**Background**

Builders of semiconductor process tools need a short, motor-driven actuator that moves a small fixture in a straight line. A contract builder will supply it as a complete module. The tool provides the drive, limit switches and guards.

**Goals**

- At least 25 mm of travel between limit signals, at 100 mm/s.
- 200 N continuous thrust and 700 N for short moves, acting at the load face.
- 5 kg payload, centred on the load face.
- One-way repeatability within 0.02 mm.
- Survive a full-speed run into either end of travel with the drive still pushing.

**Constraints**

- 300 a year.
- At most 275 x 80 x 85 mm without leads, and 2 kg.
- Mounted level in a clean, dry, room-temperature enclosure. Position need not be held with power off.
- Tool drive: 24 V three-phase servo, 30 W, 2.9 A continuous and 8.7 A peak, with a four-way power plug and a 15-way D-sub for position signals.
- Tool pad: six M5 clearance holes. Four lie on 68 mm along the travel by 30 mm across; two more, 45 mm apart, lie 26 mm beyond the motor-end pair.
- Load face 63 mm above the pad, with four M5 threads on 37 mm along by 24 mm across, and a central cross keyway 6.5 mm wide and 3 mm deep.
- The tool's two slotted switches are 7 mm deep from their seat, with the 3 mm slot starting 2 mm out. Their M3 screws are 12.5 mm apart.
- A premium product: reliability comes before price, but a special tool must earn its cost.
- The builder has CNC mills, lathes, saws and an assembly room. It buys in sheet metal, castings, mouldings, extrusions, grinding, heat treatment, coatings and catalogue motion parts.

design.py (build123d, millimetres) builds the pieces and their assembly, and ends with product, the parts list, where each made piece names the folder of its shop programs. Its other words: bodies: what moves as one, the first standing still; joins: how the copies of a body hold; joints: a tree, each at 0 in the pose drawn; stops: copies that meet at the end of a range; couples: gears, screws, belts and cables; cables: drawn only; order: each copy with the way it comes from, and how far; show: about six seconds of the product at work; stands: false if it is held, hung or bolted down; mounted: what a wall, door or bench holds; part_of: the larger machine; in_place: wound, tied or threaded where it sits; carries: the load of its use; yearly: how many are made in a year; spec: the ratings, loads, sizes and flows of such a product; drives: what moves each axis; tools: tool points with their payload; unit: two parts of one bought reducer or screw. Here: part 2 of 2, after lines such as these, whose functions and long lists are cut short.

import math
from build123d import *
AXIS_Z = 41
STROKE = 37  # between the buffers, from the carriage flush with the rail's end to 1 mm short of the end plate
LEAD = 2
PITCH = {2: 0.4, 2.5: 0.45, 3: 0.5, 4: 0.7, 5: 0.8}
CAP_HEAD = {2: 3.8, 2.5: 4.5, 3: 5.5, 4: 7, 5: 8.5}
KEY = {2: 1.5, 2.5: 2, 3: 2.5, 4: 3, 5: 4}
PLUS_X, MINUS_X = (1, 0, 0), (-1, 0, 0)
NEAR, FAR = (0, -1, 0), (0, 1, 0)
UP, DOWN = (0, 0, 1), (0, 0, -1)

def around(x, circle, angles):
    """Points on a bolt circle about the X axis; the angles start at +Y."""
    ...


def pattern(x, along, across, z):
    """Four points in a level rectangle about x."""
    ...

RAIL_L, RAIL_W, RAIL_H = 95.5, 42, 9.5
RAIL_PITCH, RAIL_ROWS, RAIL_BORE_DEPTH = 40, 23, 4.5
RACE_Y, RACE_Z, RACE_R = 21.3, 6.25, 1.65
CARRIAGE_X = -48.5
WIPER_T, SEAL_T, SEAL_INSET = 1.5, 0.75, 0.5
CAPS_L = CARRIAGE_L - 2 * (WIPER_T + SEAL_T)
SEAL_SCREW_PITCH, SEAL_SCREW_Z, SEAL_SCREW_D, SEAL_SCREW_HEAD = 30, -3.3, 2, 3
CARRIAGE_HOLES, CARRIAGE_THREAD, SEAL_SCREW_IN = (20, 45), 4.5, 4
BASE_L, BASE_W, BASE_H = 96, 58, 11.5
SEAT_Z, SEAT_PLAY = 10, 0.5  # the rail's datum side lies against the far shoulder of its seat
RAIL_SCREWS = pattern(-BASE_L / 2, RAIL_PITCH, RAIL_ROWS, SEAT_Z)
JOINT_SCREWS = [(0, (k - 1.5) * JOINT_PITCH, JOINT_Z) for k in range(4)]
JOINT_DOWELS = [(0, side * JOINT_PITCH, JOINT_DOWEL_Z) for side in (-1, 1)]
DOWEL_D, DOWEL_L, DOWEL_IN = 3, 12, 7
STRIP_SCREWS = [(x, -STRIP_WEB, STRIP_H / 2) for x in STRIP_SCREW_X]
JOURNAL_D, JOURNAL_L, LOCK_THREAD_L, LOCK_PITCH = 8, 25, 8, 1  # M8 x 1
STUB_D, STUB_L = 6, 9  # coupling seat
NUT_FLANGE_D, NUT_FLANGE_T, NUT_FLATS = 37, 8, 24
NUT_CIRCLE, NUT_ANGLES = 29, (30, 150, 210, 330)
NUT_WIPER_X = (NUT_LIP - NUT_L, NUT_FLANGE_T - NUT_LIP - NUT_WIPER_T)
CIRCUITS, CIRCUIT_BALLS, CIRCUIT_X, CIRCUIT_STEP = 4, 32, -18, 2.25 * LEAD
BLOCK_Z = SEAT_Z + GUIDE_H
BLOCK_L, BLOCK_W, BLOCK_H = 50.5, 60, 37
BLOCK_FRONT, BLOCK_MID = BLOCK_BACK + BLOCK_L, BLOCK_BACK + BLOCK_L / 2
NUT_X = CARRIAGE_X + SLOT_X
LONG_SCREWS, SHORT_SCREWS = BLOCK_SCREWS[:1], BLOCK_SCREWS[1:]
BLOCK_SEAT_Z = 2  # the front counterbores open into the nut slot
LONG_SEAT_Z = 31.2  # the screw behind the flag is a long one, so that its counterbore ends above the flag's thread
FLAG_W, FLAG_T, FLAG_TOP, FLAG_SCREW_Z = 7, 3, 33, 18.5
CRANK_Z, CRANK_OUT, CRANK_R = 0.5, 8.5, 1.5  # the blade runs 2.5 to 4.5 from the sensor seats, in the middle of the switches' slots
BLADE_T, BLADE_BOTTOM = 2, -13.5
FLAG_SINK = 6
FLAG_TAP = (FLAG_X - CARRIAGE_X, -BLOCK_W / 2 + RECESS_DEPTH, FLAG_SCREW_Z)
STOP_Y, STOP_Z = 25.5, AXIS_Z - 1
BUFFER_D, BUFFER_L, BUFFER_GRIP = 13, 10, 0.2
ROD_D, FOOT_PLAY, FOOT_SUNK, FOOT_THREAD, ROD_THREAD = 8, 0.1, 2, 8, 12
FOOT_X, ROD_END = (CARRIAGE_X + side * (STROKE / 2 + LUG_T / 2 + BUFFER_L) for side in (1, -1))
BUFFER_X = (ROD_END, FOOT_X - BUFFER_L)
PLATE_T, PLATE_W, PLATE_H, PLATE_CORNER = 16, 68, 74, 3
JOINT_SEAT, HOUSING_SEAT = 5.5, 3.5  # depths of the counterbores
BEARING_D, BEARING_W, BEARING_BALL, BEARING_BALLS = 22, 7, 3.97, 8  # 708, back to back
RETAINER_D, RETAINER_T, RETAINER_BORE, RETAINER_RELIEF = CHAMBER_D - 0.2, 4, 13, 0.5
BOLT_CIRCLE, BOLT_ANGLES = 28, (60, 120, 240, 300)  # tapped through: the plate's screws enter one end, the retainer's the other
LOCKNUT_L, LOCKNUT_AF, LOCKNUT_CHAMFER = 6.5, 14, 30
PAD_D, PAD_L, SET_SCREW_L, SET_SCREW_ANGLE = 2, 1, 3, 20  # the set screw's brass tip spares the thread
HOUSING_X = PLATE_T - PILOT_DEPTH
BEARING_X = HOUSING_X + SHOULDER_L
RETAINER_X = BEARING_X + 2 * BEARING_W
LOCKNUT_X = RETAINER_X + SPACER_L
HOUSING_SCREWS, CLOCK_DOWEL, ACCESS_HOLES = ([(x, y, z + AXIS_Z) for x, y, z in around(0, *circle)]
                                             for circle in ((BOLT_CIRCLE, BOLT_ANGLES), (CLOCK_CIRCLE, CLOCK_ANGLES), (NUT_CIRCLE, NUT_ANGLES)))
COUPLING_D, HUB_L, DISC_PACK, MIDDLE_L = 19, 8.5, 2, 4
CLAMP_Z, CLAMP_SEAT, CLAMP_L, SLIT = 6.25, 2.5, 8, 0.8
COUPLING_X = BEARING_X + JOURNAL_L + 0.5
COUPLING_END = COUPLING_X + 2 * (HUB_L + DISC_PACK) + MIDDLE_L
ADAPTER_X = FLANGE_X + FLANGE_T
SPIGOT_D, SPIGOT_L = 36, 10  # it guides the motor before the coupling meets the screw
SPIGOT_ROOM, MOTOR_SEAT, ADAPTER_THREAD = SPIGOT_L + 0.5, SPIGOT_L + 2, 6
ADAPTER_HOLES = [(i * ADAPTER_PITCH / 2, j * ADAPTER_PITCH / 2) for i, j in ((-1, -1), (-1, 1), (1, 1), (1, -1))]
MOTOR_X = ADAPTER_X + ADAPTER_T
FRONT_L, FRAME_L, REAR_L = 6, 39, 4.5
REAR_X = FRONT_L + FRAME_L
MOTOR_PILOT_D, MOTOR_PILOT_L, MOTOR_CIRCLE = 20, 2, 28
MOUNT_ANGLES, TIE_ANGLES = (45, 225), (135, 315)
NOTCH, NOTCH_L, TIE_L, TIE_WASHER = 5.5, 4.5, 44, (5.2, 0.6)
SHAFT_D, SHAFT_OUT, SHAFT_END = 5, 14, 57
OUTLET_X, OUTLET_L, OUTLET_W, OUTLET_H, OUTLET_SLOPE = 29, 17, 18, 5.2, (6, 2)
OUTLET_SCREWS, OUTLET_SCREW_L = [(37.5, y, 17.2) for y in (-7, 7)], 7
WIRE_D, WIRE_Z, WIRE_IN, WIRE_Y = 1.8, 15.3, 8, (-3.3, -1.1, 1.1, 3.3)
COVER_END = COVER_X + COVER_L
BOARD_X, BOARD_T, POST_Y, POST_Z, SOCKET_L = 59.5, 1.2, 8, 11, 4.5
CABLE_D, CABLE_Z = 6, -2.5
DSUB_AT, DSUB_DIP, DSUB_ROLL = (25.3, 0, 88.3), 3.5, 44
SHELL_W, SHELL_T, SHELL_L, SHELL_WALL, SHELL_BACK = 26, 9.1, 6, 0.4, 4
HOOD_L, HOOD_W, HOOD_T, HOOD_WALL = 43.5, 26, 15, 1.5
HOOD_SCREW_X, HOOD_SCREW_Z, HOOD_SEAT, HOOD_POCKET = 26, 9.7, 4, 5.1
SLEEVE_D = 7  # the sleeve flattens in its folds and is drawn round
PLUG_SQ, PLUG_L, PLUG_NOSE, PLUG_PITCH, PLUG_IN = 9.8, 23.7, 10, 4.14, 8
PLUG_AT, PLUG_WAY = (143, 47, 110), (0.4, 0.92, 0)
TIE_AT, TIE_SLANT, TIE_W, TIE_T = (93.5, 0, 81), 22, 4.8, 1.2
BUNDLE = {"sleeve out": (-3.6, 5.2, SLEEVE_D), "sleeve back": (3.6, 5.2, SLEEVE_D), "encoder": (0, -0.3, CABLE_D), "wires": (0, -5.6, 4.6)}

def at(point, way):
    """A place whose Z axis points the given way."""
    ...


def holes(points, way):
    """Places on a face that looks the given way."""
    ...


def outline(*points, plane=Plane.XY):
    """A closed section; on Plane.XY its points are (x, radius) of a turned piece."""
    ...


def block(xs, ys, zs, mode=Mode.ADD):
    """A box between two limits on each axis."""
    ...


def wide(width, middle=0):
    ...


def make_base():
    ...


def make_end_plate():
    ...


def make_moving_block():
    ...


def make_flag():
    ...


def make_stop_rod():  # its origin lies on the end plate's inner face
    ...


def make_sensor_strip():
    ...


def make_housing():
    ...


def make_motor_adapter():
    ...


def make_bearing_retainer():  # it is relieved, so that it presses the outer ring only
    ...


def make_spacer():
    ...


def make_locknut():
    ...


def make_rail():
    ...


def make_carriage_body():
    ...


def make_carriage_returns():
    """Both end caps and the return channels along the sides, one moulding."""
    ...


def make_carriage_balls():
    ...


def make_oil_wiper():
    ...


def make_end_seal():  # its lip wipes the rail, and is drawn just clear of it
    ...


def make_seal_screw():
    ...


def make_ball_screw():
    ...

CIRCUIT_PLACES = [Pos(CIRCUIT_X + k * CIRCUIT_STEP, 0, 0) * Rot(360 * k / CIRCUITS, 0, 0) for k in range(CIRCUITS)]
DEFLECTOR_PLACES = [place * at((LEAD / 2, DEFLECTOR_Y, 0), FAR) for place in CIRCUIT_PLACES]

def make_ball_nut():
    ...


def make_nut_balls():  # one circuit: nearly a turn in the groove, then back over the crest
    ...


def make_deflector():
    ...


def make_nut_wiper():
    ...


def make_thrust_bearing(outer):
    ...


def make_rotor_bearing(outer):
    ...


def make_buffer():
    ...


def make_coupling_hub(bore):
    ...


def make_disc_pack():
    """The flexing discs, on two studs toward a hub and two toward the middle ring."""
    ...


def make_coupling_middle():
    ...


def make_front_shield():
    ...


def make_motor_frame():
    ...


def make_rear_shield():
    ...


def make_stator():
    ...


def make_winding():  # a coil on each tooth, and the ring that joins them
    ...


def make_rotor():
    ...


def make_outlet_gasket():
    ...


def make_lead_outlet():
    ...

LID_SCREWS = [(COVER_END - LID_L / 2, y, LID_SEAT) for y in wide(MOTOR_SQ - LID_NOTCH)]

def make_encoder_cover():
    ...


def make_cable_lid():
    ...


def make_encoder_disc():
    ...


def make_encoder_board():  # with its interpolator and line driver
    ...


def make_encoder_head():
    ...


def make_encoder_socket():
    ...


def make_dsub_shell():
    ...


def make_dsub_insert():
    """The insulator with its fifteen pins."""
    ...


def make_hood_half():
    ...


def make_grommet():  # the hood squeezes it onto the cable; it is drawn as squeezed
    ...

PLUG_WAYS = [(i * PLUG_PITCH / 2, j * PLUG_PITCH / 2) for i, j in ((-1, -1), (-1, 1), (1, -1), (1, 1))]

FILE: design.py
def make_power_plug():  # four crimped contacts, one keyed tower and a latch
    with BuildPart() as plug:
        with BuildSketch():
            RectangleRounded(PLUG_SQ, PLUG_SQ, 0.8)
        extrude(amount=PLUG_L - PLUG_NOSE)
        with BuildSketch(Plane.XY.offset(PLUG_L - PLUG_NOSE)):
            with Locations(*PLUG_WAYS[1:]):
                Circle(1.85)
            with Locations(PLUG_WAYS[0]):
                Rectangle(3.7, 3.7)
        extrude(amount=PLUG_NOSE)
        with Locations(*PLUG_WAYS):
            Hole(1.4, PLUG_IN)
        with holes([(x, y, PLUG_L) for x, y in PLUG_WAYS], UP):
            Hole(0.7, PLUG_NOSE)
        side = PLUG_SQ / 2
        extrude(outline((side, 8), (side + 1.4, 8), (side + 1.4, 3), (side + 2.4, 3), (side + 2.4, 18), (side + 1.4, 19.5), (side + 0.5, 17.5),
                        (side + 1.4, 17.5), (side + 1.4, 10.5), (side, 10.5), plane=Plane.XZ), 1.75, both=True)
    return plug.part


def make_cable_tie():
    top = max(z + d / 2 for _, z, d in BUNDLE.values())
    with BuildPart() as tie:
        for grow, mode in ((TIE_T, Mode.ADD), (0, Mode.SUBTRACT)):
            with BuildSketch(Plane.YZ):
                Polygon(*[(y, z + (SLEEVE_D - d) / 2) for name, (y, z, d) in BUNDLE.items() if name != "encoder"], align=None)
                offset(amount=SLEEVE_D / 2 + grow)
            extrude(amount=TIE_W / 2, both=True, mode=mode)
        with BuildSketch(Plane.XZ.offset(2)):
            with Locations((0, top + 2.6)):
                RectangleRounded(7.5, 5, 1)
        extrude(amount=6.5)
        block(wide(TIE_W), wide(TIE_T, -6.5), (top + 3, top + 6), Mode.SUBTRACT)  # the ratchet's slot
    return tie.part


# ---- Screws and pins (bought)
def shank(d, length, top=0):
    c = 0.12 * d
    return [(0, -length), (d / 2 - c, -length), (d / 2, c - length), (d / 2, top)]


def key_socket(across, top, depth):
    with BuildSketch(Plane.XY.offset(top)) as socket:
        RegularPolygon(across / 2, 6, major_radius=False)
    extrude(socket.sketch, -depth, mode=Mode.SUBTRACT)


def make_cap_screw(d, length):
    r = CAP_HEAD[d] / 2
    with BuildPart() as screw:
        revolve(outline(*shank(d, length), (r, 0), (r, 0.9 * d), (0.9 * r, d), (0, d), plane=Plane.XZ), Axis.Z)
        key_socket(KEY[d], d, 0.55 * d)
    return screw.part


def make_tie_screw():  # M2.5, with its captive washer
    d, t = TIE_WASHER
    with BuildPart() as screw:
        with Locations((0, 0, t)):
            add(make_cap_screw(2.5, TIE_L + t))
        Cylinder(d / 2, t, align=(Align.CENTER, Align.CENTER, Align.MIN))
    return screw.part


def domed_screw(d, length, head, height, rim):
    with BuildPart() as screw:
        with BuildSketch(Plane.XZ):
            with BuildLine():
                Polyline((0.22 * head, height), (0, height), *shank(d, length), (head / 2, 0), (head / 2, rim))
                RadiusArc((head / 2, rim), (0.22 * head, height), -0.55 * head)
            make_face()
        revolve(axis=Axis.Z)
    return screw.part


def make_button_screw(length):  # M4
    with BuildPart() as screw:
        add(domed_screw(4, length, 7.6, 2.2, 0.35))
        key_socket(2.5, 2.2, 1.5)
    return screw.part


def make_flanged_screw(length):  # M5, ISO 7380-2
    with BuildPart() as screw:
        add(domed_screw(5, length, 8.7, 2.75, 1))
        Cylinder(11.8 / 2, 1, align=(Align.CENTER, Align.CENTER, Align.MIN))
        key_socket(3, 2.75, 1.6)
    return screw.part


def make_pan_screw(d, length):
    height = 0.82 * d
    with BuildPart() as screw:
        add(domed_screw(d, length, 2 * d, height, 0.4 * d))
        with Locations(Pos(0, 0, height), Pos(0, 0, height) * Rot(0, 0, 90)):
            Box(d, 0.2 * d, d, mode=Mode.SUBTRACT)
    return screw.part


def make_countersunk_screw(head, length):  # M3
    with BuildPart() as screw:
        revolve(outline(*shank(3, length, (3 - head) / 2), (head / 2, 0), (0, 0), plane=Plane.XZ), Axis.Z)
        key_socket(2, 0, 1.3)
    return screw.part


def make_set_screw():  # M3, with its brass tip in one piece
    with BuildPart() as screw:
        revolve(outline(*shank(3, SET_SCREW_L), (0, 0), plane=Plane.XZ), Axis.Z)
        with Locations((0, 0, -SET_SCREW_L)):
            Cylinder(PAD_D / 2, PAD_L, align=(Align.CENTER, Align.CENTER, Align.MAX))
        key_socket(1.5, 0, 1.2)
    return screw.part


def make_hood_nut():  # M2.5
    with BuildPart() as nut:
        with BuildSketch():
            RegularPolygon(2.5, 6, major_radius=False)
            Circle(2.5 / 2, mode=Mode.SUBTRACT)
        extrude(amount=2)
    return nut.part


def make_dowel(d, length):
    with BuildPart() as pin:
        Cylinder(d / 2, length, align=(Align.CENTER, Align.CENTER, Align.MIN))
        chamfer(pin.edges().filter_by(GeomType.CIRCLE), d / 10)
    return pin.part


# ---- Where the groups stand
def on_axis(x):
    return Pos(x, 0, AXIS_Z)


SLIDE = Pos(CARRIAGE_X, 0, BLOCK_Z)
CARRIAGE_ENDS = [SLIDE * Rot(0, 0, angle) * Pos(CAPS_L / 2, 0, 0) for angle in (0, 180)]
STRIP = Pos(0, -BASE_W / 2, 0)
FLAG = SLIDE * Pos(*FLAG_TAP[:2], 0)
STOP = Pos(0, STOP_Y, STOP_Z)
NUT = on_axis(NUT_X)
LOCKNUT = on_axis(LOCKNUT_X) * Rot(SET_SCREW_ANGLE - 90, 0, 0)
HUBS = [on_axis(COUPLING_X), on_axis(COUPLING_END - HUB_L)]
MOTOR = on_axis(MOTOR_X)
DSUB = Pos(DSUB_AT) * Rot(0, DSUB_DIP, 0) * Rot(DSUB_ROLL, 0, 0)
HOOD_HALVES = [DSUB, DSUB * Rot(180, 0, 0)]
PLUG = Plane(PLUG_AT, x_dir=Vector(PLUG_WAY).cross(Vector(UP)) * -1, z_dir=PLUG_WAY).location
TIE = Pos(TIE_AT) * Rot(0, -TIE_SLANT, 0)

if __name__ == "__main__":
    m3x10, m3x12, m4x12, m5x20 = make_cap_screw(3, 10), make_cap_screw(3, 12), make_cap_screw(4, 12), make_cap_screw(5, 20)
    thrust_outer, thrust_inner = make_thrust_bearing(True), make_thrust_bearing(False)
    rotor_outer, rotor_inner = make_rotor_bearing(True), make_rotor_bearing(False)
    balls, circuit, deflector, nut_wiper, hood = make_carriage_balls(), make_nut_balls(), make_deflector(), make_nut_wiper(), make_hood_half()
    assembly = Compound(children=[
        Pos(0, 0, 0) * make_base(),  # Base-1
        Pos(0, 0, 0) * make_end_plate(),  # End plate-1
        *[at((-DOWEL_IN, y, z), PLUS_X) * make_dowel(DOWEL_D, DOWEL_L) for _, y, z in JOINT_DOWELS],  # Dowel
        *[at((PLATE_T - JOINT_SEAT, y, z), PLUS_X) * m5x20 for _, y, z in JOINT_SCREWS],  # Plate screw
        STOP * make_stop_rod(),  # Stop rod-1
        STOP * at((PLATE_T, 0, 0), PLUS_X) * m5x20,  # Rod screw-1
        *[STOP * Pos(x, 0, 0) * make_buffer() for x in BUFFER_X],  # Buffer
        STOP * at((ROD_END, 0, 0), MINUS_X) * make_flanged_screw(10),  # Buffer screw-1
        STRIP * make_sensor_strip(),  # Sensor strip-1
        *[STRIP * at(point, NEAR) * make_button_screw(10) for point in STRIP_SCREWS],  # Strip screw
        Pos(-BASE_L, 0, SEAT_Z) * make_rail(),  # Rail-1
        *[Pos(x, y, z + RAIL_H - RAIL_BORE_DEPTH) * m4x12 for x, y, z in RAIL_SCREWS],  # Rail screw
        SLIDE * make_carriage_body(),  # Carriage body-1
        SLIDE * make_carriage_returns(),  # Carriage returns-1
        *[SLIDE * Rot(0, 0, angle) * balls for angle in (0, 180)],  # Carriage balls
        *[end * make_oil_wiper() for end in CARRIAGE_ENDS],  # Oil wiper
        *[end * Pos(WIPER_T, 0, 0) * make_end_seal() for end in CARRIAGE_ENDS],  # End seal
        *[end * Pos(0, y, SEAL_SCREW_Z) * make_seal_screw() for end in CARRIAGE_ENDS for y in wide(SEAL_SCREW_PITCH)],  # Seal screw
        SLIDE * make_moving_block(),  # Moving block-1
        *[SLIDE * Pos(x, y, BLOCK_SEAT_Z) * make_cap_screw(4, 6) for x, y, _ in SHORT_SCREWS],  # Short block screw
        *[SLIDE * Pos(x, y, LONG_SEAT_Z) * make_cap_screw(4, 35) for x, y, _ in LONG_SCREWS],  # Long block screw
        FLAG * make_flag(),  # Flag-1
        FLAG * at((0, -FLAG_T, FLAG_SCREW_Z), NEAR) * make_countersunk_screw(FLAG_SINK, 8),  # Flag screw-1
        on_axis(BEARING_X) * make_ball_screw(),  # Ball screw-1
        NUT * make_ball_nut(),  # Ball nut-1
        *[NUT * place * circuit for place in CIRCUIT_PLACES],  # Nut balls
        *[NUT * place * deflector for place in DEFLECTOR_PLACES],  # Deflector
        *[NUT * Pos(x, 0, 0) * nut_wiper for x in NUT_WIPER_X],  # Nut wiper
        *[NUT * at(point, PLUS_X) * make_button_screw(16) for point in around(NUT_FLANGE_T, NUT_CIRCLE, NUT_ANGLES)],  # Flange screw
        on_axis(HOUSING_X) * make_housing(),  # Housing-1
        at((HOUSING_X + DOWEL_IN, *CLOCK_DOWEL[0][1:]), MINUS_X) * make_dowel(DOWEL_D, DOWEL_L),  # Clocking dowel-1
        *[at((HOUSING_SEAT, y, z), MINUS_X) * m3x10 for _, y, z in HOUSING_SCREWS],  # Housing screw
        *[on_axis(BEARING_X + k * BEARING_W) * thrust_outer for k in range(2)],  # Bearing outer ring
        *[on_axis(BEARING_X + k * BEARING_W) * thrust_inner for k in range(2)],  # Bearing inner ring
        on_axis(RETAINER_X) * make_bearing_retainer(),  # Bearing retainer-1
        *[on_axis(RETAINER_X) * at(point, PLUS_X) * m3x10 for point in around(RETAINER_T, BOLT_CIRCLE, BOLT_ANGLES)],  # Retainer screw
        on_axis(RETAINER_X) * make_spacer(),  # Spacer-1
        LOCKNUT * make_locknut(),  # Locknut-1
        LOCKNUT * Pos(LOCKNUT_L / 2, 0, JOURNAL_D / 2 + PAD_L + SET_SCREW_L) * make_set_screw(),  # Set screw-1
        HUBS[0] * make_coupling_hub(STUB_D),  # Coupling screw hub-1
        *[HUBS[0] * Pos(HUB_L + k * (DISC_PACK + MIDDLE_L), 0, 0) * make_disc_pack() for k in range(2)],  # Coupling discs
        HUBS[0] * Pos(HUB_L + DISC_PACK, 0, 0) * make_coupling_middle(),  # Coupling middle ring-1
        HUBS[1] * make_coupling_hub(SHAFT_D),  # Coupling motor hub-1
        *[hub * at((HUB_L / 2, CLAMP_SEAT, CLAMP_Z), FAR) * make_cap_screw(2, CLAMP_L) for hub in HUBS],  # Clamp screw
        on_axis(ADAPTER_X) * make_motor_adapter(),  # Motor adapter-1
        *[MOTOR * at((0, y, z), PLUS_X) * m3x12 for y, z in ADAPTER_HOLES],  # Adapter screw
        *[on_axis(ADAPTER_X) * at(point, MINUS_X) * m3x10 for point in around(MOTOR_SEAT - SPIGOT_L, MOTOR_CIRCLE, MOUNT_ANGLES)],  # Motor screw
        MOTOR * make_front_shield(),  # Motor front shield-1
        MOTOR * make_motor_frame(),  # Motor frame-1
        MOTOR * make_rear_shield(),  # Motor rear shield-1
        *[MOTOR * at(point, MINUS_X) * make_tie_screw() for point in around(NOTCH_L, MOTOR_CIRCLE, TIE_ANGLES)],  # Motor tie screw
        MOTOR * make_stator(),  # Motor stator-1
        MOTOR * make_winding(),  # Motor winding-1
        MOTOR * make_rotor(),  # Motor rotor-1
        *[MOTOR * Pos(x, 0, 0) * rotor_outer for x in (0, REAR_X)],  # Motor bearing outer ring
        *[MOTOR * Pos(x, 0, 0) * rotor_inner for x in (0, REAR_X)],  # Motor bearing inner ring
        MOTOR * make_outlet_gasket(),  # Outlet gasket-1
        MOTOR * make_lead_outlet(),  # Lead outlet-1
        *[MOTOR * Pos(point) * make_pan_screw(2, OUTLET_SCREW_L) for point in OUTLET_SCREWS],  # Outlet screw
        MOTOR * make_encoder_disc(),  # Encoder disc-1
        MOTOR * make_encoder_head(),  # Encoder head-1
        MOTOR * make_encoder_board(),  # Encoder board-1
        MOTOR * make_encoder_socket(),  # Encoder socket-1
        MOTOR * make_encoder_cover(),  # Encoder cover-1
        MOTOR * make_cable_lid(),  # Cable lid-1
        *[MOTOR * Pos(point) * make_pan_screw(2, 12) for point in LID_SCREWS],  # Lid screw
        DSUB * make_dsub_shell(),  # D-sub shell-1
        DSUB * make_dsub_insert(),  # D-sub insert-1
        *[half * hood for half in HOOD_HALVES],  # Hood half
        *[half * at((HOOD_SCREW_X, -HOOD_SEAT, -HOOD_SCREW_Z), NEAR) * make_pan_screw(2.5, 10) for half in HOOD_HALVES],  # Hood screw
        *[half * Plane((HOOD_SCREW_X, -HOOD_SEAT, HOOD_SCREW_Z), x_dir=UP, z_dir=NEAR).location * make_hood_nut() for half in HOOD_HALVES],  # Hood nut
        DSUB * make_grommet(),  # Grommet-1
        PLUG * make_power_plug(),  # Power plug-1
        TIE * make_cable_tie(),  # Cable tie-1
    ])


# ---- The product
def copies(name, count):
    return [f"{name}-{k + 1}" for k in range(count)]


def part_of(unit, material, finish, grams, **more):
    return {"bought": unit, "material": material, "finish": finish, "grams": grams, **more}


def thread(d, start, end, male=False, pitch=None):
    return {"male": male, "d": d, "pitch": pitch or PITCH[d], "from": list(start), "to": list(end)}


def made(folder, material="aluminium 6061-T6", finish="aluminium", **more):
    return {"folder": folder, "material": material, "finish": finish, **more}


def through(place, point, way=None):
    """A cable's point, and its direction there, given on a placed piece."""
    spot = (place * Pos(point)).position
    return ["frame", list(spot)] + ([list((place * Pos(Vector(point) + Vector(way))).position - spot)] if way else [])


def free(*points):
    return [["frame", list(point)] for point in points]


def in_tie(strand, way, shift=(0, 0)):
    y, z, _ = BUNDLE[strand]
    return through(TIE, (0, y + shift[0], z + shift[1]), way)


GUIDE = "linear guide size 15 wide, rail 42 x 95.5 with one carriage"
BALL_SCREW = "ball screw 12 x 2, rolled and hardened, with flanged nut, end turned to 8, two spanner flats"
THRUST_BEARING = "angular contact ball bearing 708 sealed, 30 degrees, 8 x 22 x 7, matched back to back"
COUPLING = "clamping double-disc coupling 19 x 25, bores 6 and 5, 1 N m, offset to 0.1"
SERVO = "AC servo motor 25 mm, 24 V 30 W 3000 rpm, with encoder and leads"
DSUB_KIT = "D-sub plug kit, 15-way, with die-cast hood and grommet"

MOTOR_RATED, MOTOR_PEAK, MOTOR_RPM, EFFICIENCY = 0.095, 0.29, 3000, 0.9  # N m
THRUST = 2 * math.pi * EFFICIENCY * 1000 / LEAD  # N for each N m
PAYLOAD_KG = 5
OVERRUN = 1300  # N on a buffer

CARRIAGE = ["Carriage body-1", "Carriage returns-1", *copies("Carriage balls", 2), *copies("Oil wiper", 2), *copies("End seal", 2), *copies("Seal screw", 4)]
CARRIAGE_SCREWS = [*copies("Short block screw", 3), "Long block screw-1"]
BALL_NUT = ["Ball nut-1", *copies("Nut balls", CIRCUITS), *copies("Deflector", CIRCUITS), *copies("Nut wiper", 2)]
COUPLING_PARTS = ["Coupling screw hub-1", *copies("Coupling discs", 2), "Coupling middle ring-1", "Coupling motor hub-1"]
ROTOR = ["Motor rotor-1", *copies("Motor bearing inner ring", 2), "Encoder disc-1"]
MOTOR_CASE = [
    "Motor front shield-1", "Motor frame-1", "Motor rear shield-1", *copies("Motor tie screw", 2), "Motor stator-1", "Motor winding-1",
    *copies("Motor bearing outer ring", 2), "Outlet gasket-1", "Lead outlet-1", "Encoder head-1", "Encoder board-1", "Encoder socket-1",
    "Encoder cover-1", "Cable lid-1", *copies("Lid screw", 2), *copies("Outlet screw", 2),
]
FLANGE_SCREW_PATH = [[22, 0, 0], [0, 0, 50]]

# The power lead is folded into a hank: out to the right, back over the top, round, and through the tie once more.
HANK = [
    free((99, 1, 74.8), (117, 5, 81), (130, 8, 87), (134, 2, 91), (128, -6, 94.5), (119, -9, 96), (107, -7, 93.5)),
    free((82, -7, 80), (74, -7, 74), (72.5, 0, 71.5), (78, 7, 70.5), (86, 7, 77)),
    free((112, 8, 86.5), (128, 11, 89.5), (140, 12.5, 96), (143, 15, 103), (139.5, 20, 109), (136, 29, 111), (139, 39, 111)),
]
SLEEVE = [*HANK[0], in_tie("sleeve out", MINUS_X), *HANK[1], in_tie("sleeve back", PLUS_X), *HANK[2]]


def power_wire(k, finish):
    y, way = WIRE_Y[k], PLUG_WAYS[k]
    shift = (y / 2, 0.8 * (-1) ** k)
    return {"d": WIRE_D, "finish": finish, "through": [
        through(MOTOR, (OUTLET_X + WIRE_IN, y, WIRE_Z), MINUS_X),
        through(MOTOR, (OUTLET_X + 1, y, WIRE_Z), MINUS_X),
        *free((83.5 + k, y, 65)),
        in_tie("wires", PLUS_X, shift),
        *[[body, [p[0], p[1] + shift[0] / 2, p[2] + shift[1]], *rest] for body, p, *rest in SLEEVE],
        through(PLUG, (*way, 0), UP),
        through(PLUG, (*way, PLUG_IN), UP),
    ]}


product = {
    "name": "Ball screw linear actuator",
    "yearly": 300,
    "part_of": "semiconductor process tool",
    "stands": False,
    "mounted": ["Base-1"],
    "pieces": {
        "Base": made("base"),
        "End plate": made("end_plate"),
        "Moving block": made("moving_block"),
        "Flag": made("flag", "aluminium 7075-T6"),  # its thin crank bears a hand's push
        "Stop rod": made("stop_rod", "stainless steel 303", "stainless steel"),
        "Sensor strip": made("sensor_strip"),
        "Housing": made("housing"),
        "Motor adapter": made("motor_adapter"),
        "Bearing retainer": made("bearing_retainer", "stainless steel 303", "stainless steel"),
        "Spacer": made("spacer", "stainless steel 303", "stainless steel"),
        "Locknut": made("locknut", "stainless steel 303", "stainless steel", threads=[thread(JOURNAL_D, (0, 0, 0), (LOCKNUT_L, 0, 0), pitch=LOCK_PITCH)]),
        "Rail": part_of(GUIDE, "stainless steel 420", "steel", 280),
        "Carriage body": part_of(GUIDE, "stainless steel 420", "steel", 113,
                                 threads=[thread(4, (x, y, 0), (x, y, -CARRIAGE_THREAD)) for x, y, _ in pattern(0, *CARRIAGE_HOLES, 0)]),
        "Carriage returns": part_of(GUIDE, "acetal (POM)", "black plastic", 11),
        "Carriage balls": part_of(GUIDE, "bearing steel 100Cr6", "steel", 3.7),
        "Oil wiper": part_of(GUIDE, "acetal (POM)", "black plastic", 1),
        "End seal": part_of(GUIDE, "rubber NBR", "#a8321e plastic", 0.4),
        "Seal screw": part_of(GUIDE, "stainless steel 304", "blackened steel", 0.1),
        "Ball screw": part_of(BALL_SCREW, "steel C45", "steel", 98,  # Cf53, induction hardened
                              threads=[thread(JOURNAL_D, (JOURNAL_L, 0, 0), (JOURNAL_L - LOCK_THREAD_L, 0, 0), True, LOCK_PITCH)]),
        "Ball nut": part_of(BALL_SCREW, "case-hardening steel 16MnCr5", "blackened steel", 68),
        "Nut balls": part_of(BALL_SCREW, "bearing steel 100Cr6", "steel", 0.2),
        "Deflector": part_of(BALL_SCREW, "acetal (POM)", "white plastic", 0.1),
        "Nut wiper": part_of(BALL_SCREW, "TPU", "black plastic", 0.2),
        "Bearing outer ring": part_of(THRUST_BEARING, "bearing steel 100Cr6", "steel", 8.5),  # with the balls and the rubber seals
        "Bearing inner ring": part_of(THRUST_BEARING, "bearing steel 100Cr6", "steel", 3.5),
        "Buffer": part_of(f"polyurethane buffer ring {ROD_D} x {BUFFER_D} x {BUFFER_L}, 98 Shore A", "TPU", "black rubber", 1),
        "Coupling screw hub": part_of(COUPLING, "aluminium 7075-T6", "aluminium", 5,
                                      threads=[thread(2, (HUB_L / 2, -SLIT / 2, CLAMP_Z), (HUB_L / 2, -7, CLAMP_Z))]),
        "Coupling motor hub": part_of(COUPLING, "aluminium 7075-T6", "aluminium", 6,
                                      threads=[thread(2, (HUB_L / 2, -SLIT / 2, CLAMP_Z), (HUB_L / 2, -7, CLAMP_Z))]),
        "Coupling discs": part_of(COUPLING, "stainless spring steel 301", "stainless steel", 1),
        "Coupling middle ring": part_of(COUPLING, "aluminium 7075-T6", "aluminium", 2.5),
        "Motor front shield": part_of(SERVO, "aluminium A380", "aluminium", 8,
                                      threads=[thread(3, (0, y, z), (FRONT_L, y, z)) for _, y, z in around(0, MOTOR_CIRCLE, MOUNT_ANGLES)]),
        "Motor frame": part_of(SERVO, "aluminium 6063-T6", "aluminium", 24),
        "Motor rear shield": part_of(SERVO, "aluminium A380", "aluminium", 7),
        "Motor tie screw": part_of(SERVO, "bolt steel 23MnB4", "blackened steel", 2),
        "Motor stator": part_of(SERVO, "electrical steel M270-35A", "steel", 37),
        "Motor winding": part_of(SERVO, "copper", "copper", 15),
        "Motor rotor": part_of(SERVO, "stainless steel 420", "steel", 29),
        "Motor bearing outer ring": part_of(SERVO, "bearing steel 100Cr6", "steel", 1.7),
        "Motor bearing inner ring": part_of(SERVO, "bearing steel 100Cr6", "steel", 0.7),
        "Outlet gasket": part_of(SERVO, "PBT-GF30 V0", "light grey plastic", 0.6),  # a hard insulating plate, not a seal
        "Lead outlet": part_of(SERVO, "PBT-GF30 V0", "black plastic", 3),
        "Outlet screw": part_of(SERVO, "bolt steel 23MnB4", "blackened steel", 0.3),
        "Encoder disc": part_of(SERVO, "stainless steel 304", "stainless steel", 1.5),
        "Encoder head": part_of(SERVO, "PC", "black plastic", 0.3),
        "Encoder board": part_of(SERVO, "FR4", "green plastic", 1.5),
        "Encoder socket": part_of(SERVO, "PA6", "white plastic", 0.5),
        "Encoder cover": part_of(SERVO, "PBT-GF30 V0", "#23272b plastic", 9),
        "Cable lid": part_of(SERVO, "PBT-GF30 V0", "black plastic", 2.5),
        "Lid screw": part_of(SERVO, "bolt steel 23MnB4", "blackened steel", 0.4),
        "D-sub shell": part_of(DSUB_KIT, "steel DC01", "nickel", 3.5),
        "D-sub insert": part_of(DSUB_KIT, "PBT-GF30 V0", "black plastic", 3),  # with its gilt brass pins
        "Hood half": part_of(DSUB_KIT, "zinc", "nickel", 21),
        "Grommet": part_of(DSUB_KIT, "rubber CR", "black rubber", 0.4),
        "Power plug": part_of("four-way plug, 4.14 pitch, 9.5 A, with crimp contacts", "PA6", "white plastic", 3),
        "Cable tie": part_of("cable tie 4.8", "PA6", "black plastic", 0.7),
        "Dowel": {"bought": f"ISO2338 {DOWEL_D}x{DOWEL_L}"},
        "Clocking dowel": {"bought": f"ISO2338 {DOWEL_D}x{DOWEL_L}"},
        "Plate screw": {"bought": "ISO4762 M5x20", "finish": "stainless steel"},  # A4-80
        "Rod screw": {"bought": "ISO4762 M5x20", "finish": "stainless steel"},
        "Buffer screw": part_of("ISO 7380-2 M5x10 flanged button head screw", "stainless steel 304", "stainless steel", 2.7, threads=[thread(5, (0, 0, -10), (0, 0, 0), True)]),
        "Strip screw": {"bought": "ISO7380 M4x10", "finish": "stainless steel"},
        "Rail screw": {"bought": "ISO4762 M4x12", "finish": "stainless steel"},
        "Short block screw": {"bought": "ISO4762 M4x6", "finish": "stainless steel"},
        "Long block screw": {"bought": "ISO4762 M4x35", "finish": "stainless steel"},
        "Flag screw": part_of("DIN 7991 M3x8 countersunk socket screw", "stainless steel 304", "stainless steel", 0.5, threads=[thread(3, (0, 0, -8), (0, 0, -1.5), True)]),
        "Flange screw": {"bought": "ISO7380 M4x16", "finish": "stainless steel"},
        "Housing screw": {"bought": "ISO4762 M3x10", "finish": "stainless steel"},
        "Retainer screw": {"bought": "ISO4762 M3x10", "finish": "stainless steel"},  # tightened crosswise to 0.6 N m
        "Set screw": part_of(f"brass-tipped set screw M3x{SET_SCREW_L}", "stainless steel 304", "stainless steel", 0.1, threads=[thread(3, (0, 0, -SET_SCREW_L), (0, 0, 0), True)]),
        "Clamp screw": {"bought": f"ISO4762 M2x{CLAMP_L}", "finish": "blackened steel"},
        "Adapter screw": {"bought": "ISO4762 M3x12", "finish": "stainless steel"},
        "Motor screw": {"bought": "ISO4762 M3x10", "finish": "stainless steel"},
        "Hood screw": {"bought": "ISO7045 M2.5x10", "finish": "zinc steel"},
        "Hood nut": {"bought": "ISO4032 M2.5", "finish": "zinc steel"},
    },
    "bodies": {
        "frame": ["Base-1"],
        "slide": [*CARRIAGE, *BALL_NUT, "Moving block-1", *CARRIAGE_SCREWS, *copies("Flange screw", 4), "Flag-1", "Flag screw-1"],
        "spindle": ["Ball screw-1", *copies("Bearing inner ring", 2), "Spacer-1", "Locknut-1", "Set screw-1", *COUPLING_PARTS, *copies("Clamp screw", 2), *ROTOR],
    },
    # The screws into the made pieces and the carriage take a medium thread lock, which is not listed as a join
    "joins": [
        *[[pin, "Base-1", "press"] for pin in copies("Dowel", 2)],
        *[[buffer, "Stop rod-1", "press"] for buffer in copies("Buffer", 2)],
        ["Clocking dowel-1", "Housing-1", "press"],
        ["Coupling screw hub-1", "Ball screw-1", "clamp"],
        ["Coupling motor hub-1", "Motor rotor-1", "clamp"],
    ],
    "joints": [
        {"name": "stroke", "type": "slide", "on": "frame", "moves": "slide", "at": [CARRIAGE_X, 0, SEAT_Z + RACE_Z], "axis": PLUS_X, "range": wide(STROKE)},
        {"name": "screw", "type": "hinge", "on": "frame", "moves": "spindle", "at": [BEARING_X + BEARING_W, 0, AXIS_Z], "axis": PLUS_X},
    ],
    "stops": [{"joint": "stroke", "at": end, "between": ["Moving block-1", buffer]} for end, buffer in zip(wide(STROKE), copies("Buffer", 2))],

    "couples": [{"follows": "screw", "drive": "stroke", "ratio": -360 / LEAD, "between": ["Ball screw-1", "Ball nut-1"], "unit": True}],
    # The screw can be driven backward: lying level the slide stays put, and on a slope the servo holds it.
    "drives": [{"joint": "stroke", "by": ["Motor stator-1", "Motor rotor-1"], "rated": round(MOTOR_RATED * THRUST), "peak": round(MOTOR_PEAK * THRUST),
                "speed": MOTOR_RPM * LEAD / 60, "brake": False}],
    "tools": [{"on": "Moving block-1", "at": [CARRIAGE_X + BLOCK_MID, 0, BLOCK_Z + BLOCK_H], "payload_kg": PAYLOAD_KG}],
    "carries": [{"on": ["Moving block-1"], "newtons": round(9.81 * PAYLOAD_KG)}],
    # Supply, all from the host tool's servo drive, which also takes the stop circuit and removes torque:
    #   24 V three-phase, 2.9 A rated and 8.7 A peak: four-way plug (9.5 A) - 0.75 mm2 wires U red, V white, W black, earth green - outlet - winding and frame.
    #   5 V 0.15 A and the position signals: D-sub plug - screened 6 mm cable - socket on the encoder board.
    #   No brake. The two travel sensors that the strip takes are the host's, with their own leads.
    "cables": [
        {"d": CABLE_D, "finish": "black rubber", "through": [
            through(MOTOR, (BOARD_X + BOARD_T + SOCKET_L, 0, CABLE_Z), PLUS_X),
            through(MOTOR, (COVER_END - 1, 0, CABLE_Z), PLUS_X),
            *free((160, 0, 43.5), (163.6, 0, 55), (160.6, 0, 65.5), (151.5, 0, 75.7), (137.5, -2, 82.8), (124, -3, 84.7), (109, -2, 83.2)),
            in_tie("encoder", MINUS_X),
            *free((81, 0, 84.5)),
            through(DSUB, (HOOD_L + 1, 0, 0), MINUS_X),
            through(DSUB, (SHELL_BACK, 0, 0), MINUS_X),
        ]},
        {"d": SLEEVE_D, "finish": "black rubber", "through": SLEEVE},
        *[power_wire(k, finish) for k, finish in enumerate(("white plastic", "green plastic", "black plastic", "red plastic"))],
    ],
    "order": [
        {"put": ["Base-1"]},
        {"put": copies("Dowel", 2), "from": PLUS_X, "travel": 15},
        {"put": ["Rail-1"], "from": UP, "travel": 15},
        {"put": copies("Rail screw", 4), "from": UP, "travel": 25},
        {"put": ["End plate-1"], "from": PLUS_X, "travel": 15},
        {"put": copies("Plate screw", 4), "from": PLUS_X, "travel": 30},
        {"group": "bearing unit", "steps": [
            {"put": ["Housing-1"]},
            {"put": ["Clocking dowel-1"], "from": MINUS_X, "travel": 15},
            {"put": ["Bearing outer ring-1", "Bearing inner ring-1"], "from": PLUS_X, "travel": 50},
            {"put": ["Bearing outer ring-2", "Bearing inner ring-2"], "from": PLUS_X, "travel": 45},
            {"put": ["Bearing retainer-1"], "from": PLUS_X, "travel": 40},
            {"put": copies("Retainer screw", 4), "from": PLUS_X, "travel": 45},
        ]},
        {"put": ["@bearing unit"], "from": PLUS_X, "travel": 20},
        {"put": copies("Housing screw", 4), "from": MINUS_X, "travel": 25},
        {"put": ["Ball screw-1", *BALL_NUT], "from": MINUS_X, "travel": 150},
        {"put": ["Spacer-1"], "from": PLUS_X, "travel": 35},
        {"put": ["Locknut-1"], "from": PLUS_X, "travel": 30},
        {"put": ["Set screw-1"], "from": around(0, 2, [SET_SCREW_ANGLE])[0], "travel": 20},
        {"put": ["Stop rod-1"], "from": MINUS_X, "travel": 15},
        {"put": ["Rod screw-1"], "from": PLUS_X, "travel": 65},
        {"put": ["Buffer-2"], "from": MINUS_X, "travel": 80},
        {"group": "slide unit", "steps": [
            {"put": CARRIAGE},
            {"put": ["Moving block-1"], "from": UP, "travel": 15},  # its shoulder is pressed to the carriage's datum face
            {"put": CARRIAGE_SCREWS, "from": UP, "travel": 50},
        ]},
        {"put": ["@slide unit"], "from": MINUS_X, "travel": 85},
        # The nut has centred itself on the screw. These come down between block and plate, and are driven from the open housing through the access holes.
        {"put": copies("Flange screw", 4)[2:], "path": FLANGE_SCREW_PATH},
        {"put": copies("Flange screw", 4)[:2], "path": FLANGE_SCREW_PATH},
        {"put": ["Buffer-1"], "from": MINUS_X, "travel": 25},
        {"put": ["Buffer screw-1"], "from": MINUS_X, "travel": 25},
        {"group": "motor unit", "steps": [
            {"put": MOTOR_CASE + ROTOR},
            {"put": COUPLING_PARTS, "from": MINUS_X, "travel": 20},
            {"put": ["Clamp screw-2"], "from": FAR, "travel": 15},
            {"put": ["Motor adapter-1"], "from": MINUS_X, "travel": 35},
            {"put": copies("Motor screw", 2), "from": MINUS_X, "travel": 30},
        ]},
        {"put": ["@motor unit"], "from": PLUS_X, "travel": 30},
        {"put": copies("Adapter screw", 4), "from": PLUS_X, "travel": 20},
        {"put": ["Clamp screw-1"], "from": FAR, "travel": 30},
        {"put": ["Flag-1"], "from": NEAR, "travel": 15},
        {"put": ["Flag screw-1"], "from": NEAR, "travel": 15},
        {"put": ["Sensor strip-1"], "from": NEAR, "travel": 15},
        {"put": copies("Strip screw", 2), "from": NEAR, "travel": 15},
        {"group": "encoder plug", "steps": [
            {"put": ["Hood half-2"]},
            {"put": ["D-sub shell-1", "D-sub insert-1"], "from": through(DSUB, (0, 0, 0), NEAR)[2], "travel": 20},
            {"put": ["Grommet-1"], "from": through(DSUB, (0, 0, 0), NEAR)[2], "travel": 20},
            {"put": ["Hood half-1"], "from": through(DSUB, (0, 0, 0), NEAR)[2], "travel": 20},
            *[step for k, half in enumerate(HOOD_HALVES) for step in (
                {"put": [f"Hood nut-{2 - k}"], "from": through(half, (0, 0, 0), FAR)[2], "travel": 10},
                {"put": [f"Hood screw-{k + 1}"], "from": through(half, (0, 0, 0), NEAR)[2], "travel": 20},
            )],
        ]},
        {"put": ["@encoder plug"], "from": UP, "travel": 20},
        {"put": ["Power plug-1"], "from": FAR, "travel": 20},
        {"put": ["Cable tie-1"], "in_place": "tied"},
    ],
    "show": [
        {"move": {"stroke": STROKE / 2 - 1}, "seconds": 1.2},
        {"move": {"stroke": 1 - STROKE / 2}, "seconds": 2},
        {"move": {"stroke": STROKE / 2 - 1}, "seconds": 1.6},
        {"move": {"stroke": 0}, "seconds": 1.2},
    ],
    "spec": {
        "grams": 1700,
        "volts": 24,
        "watts": 30,
        "loads": [
            {"joint": "stroke", "newtons": round(MOTOR_PEAK * THRUST)},  # stalled against a stop
            {"on": "Buffer screw-1", "newtons": OVERRUN, "way": MINUS_X, "at": [ROD_END, STOP_Y, STOP_Z]},
            {"on": "Flag-1", "newtons": 100, "way": FAR, "at": through(FLAG, (0, -CRANK_OUT, BLADE_BOTTOM + 3))[1]},  # a hand's push
        ],
    },
}
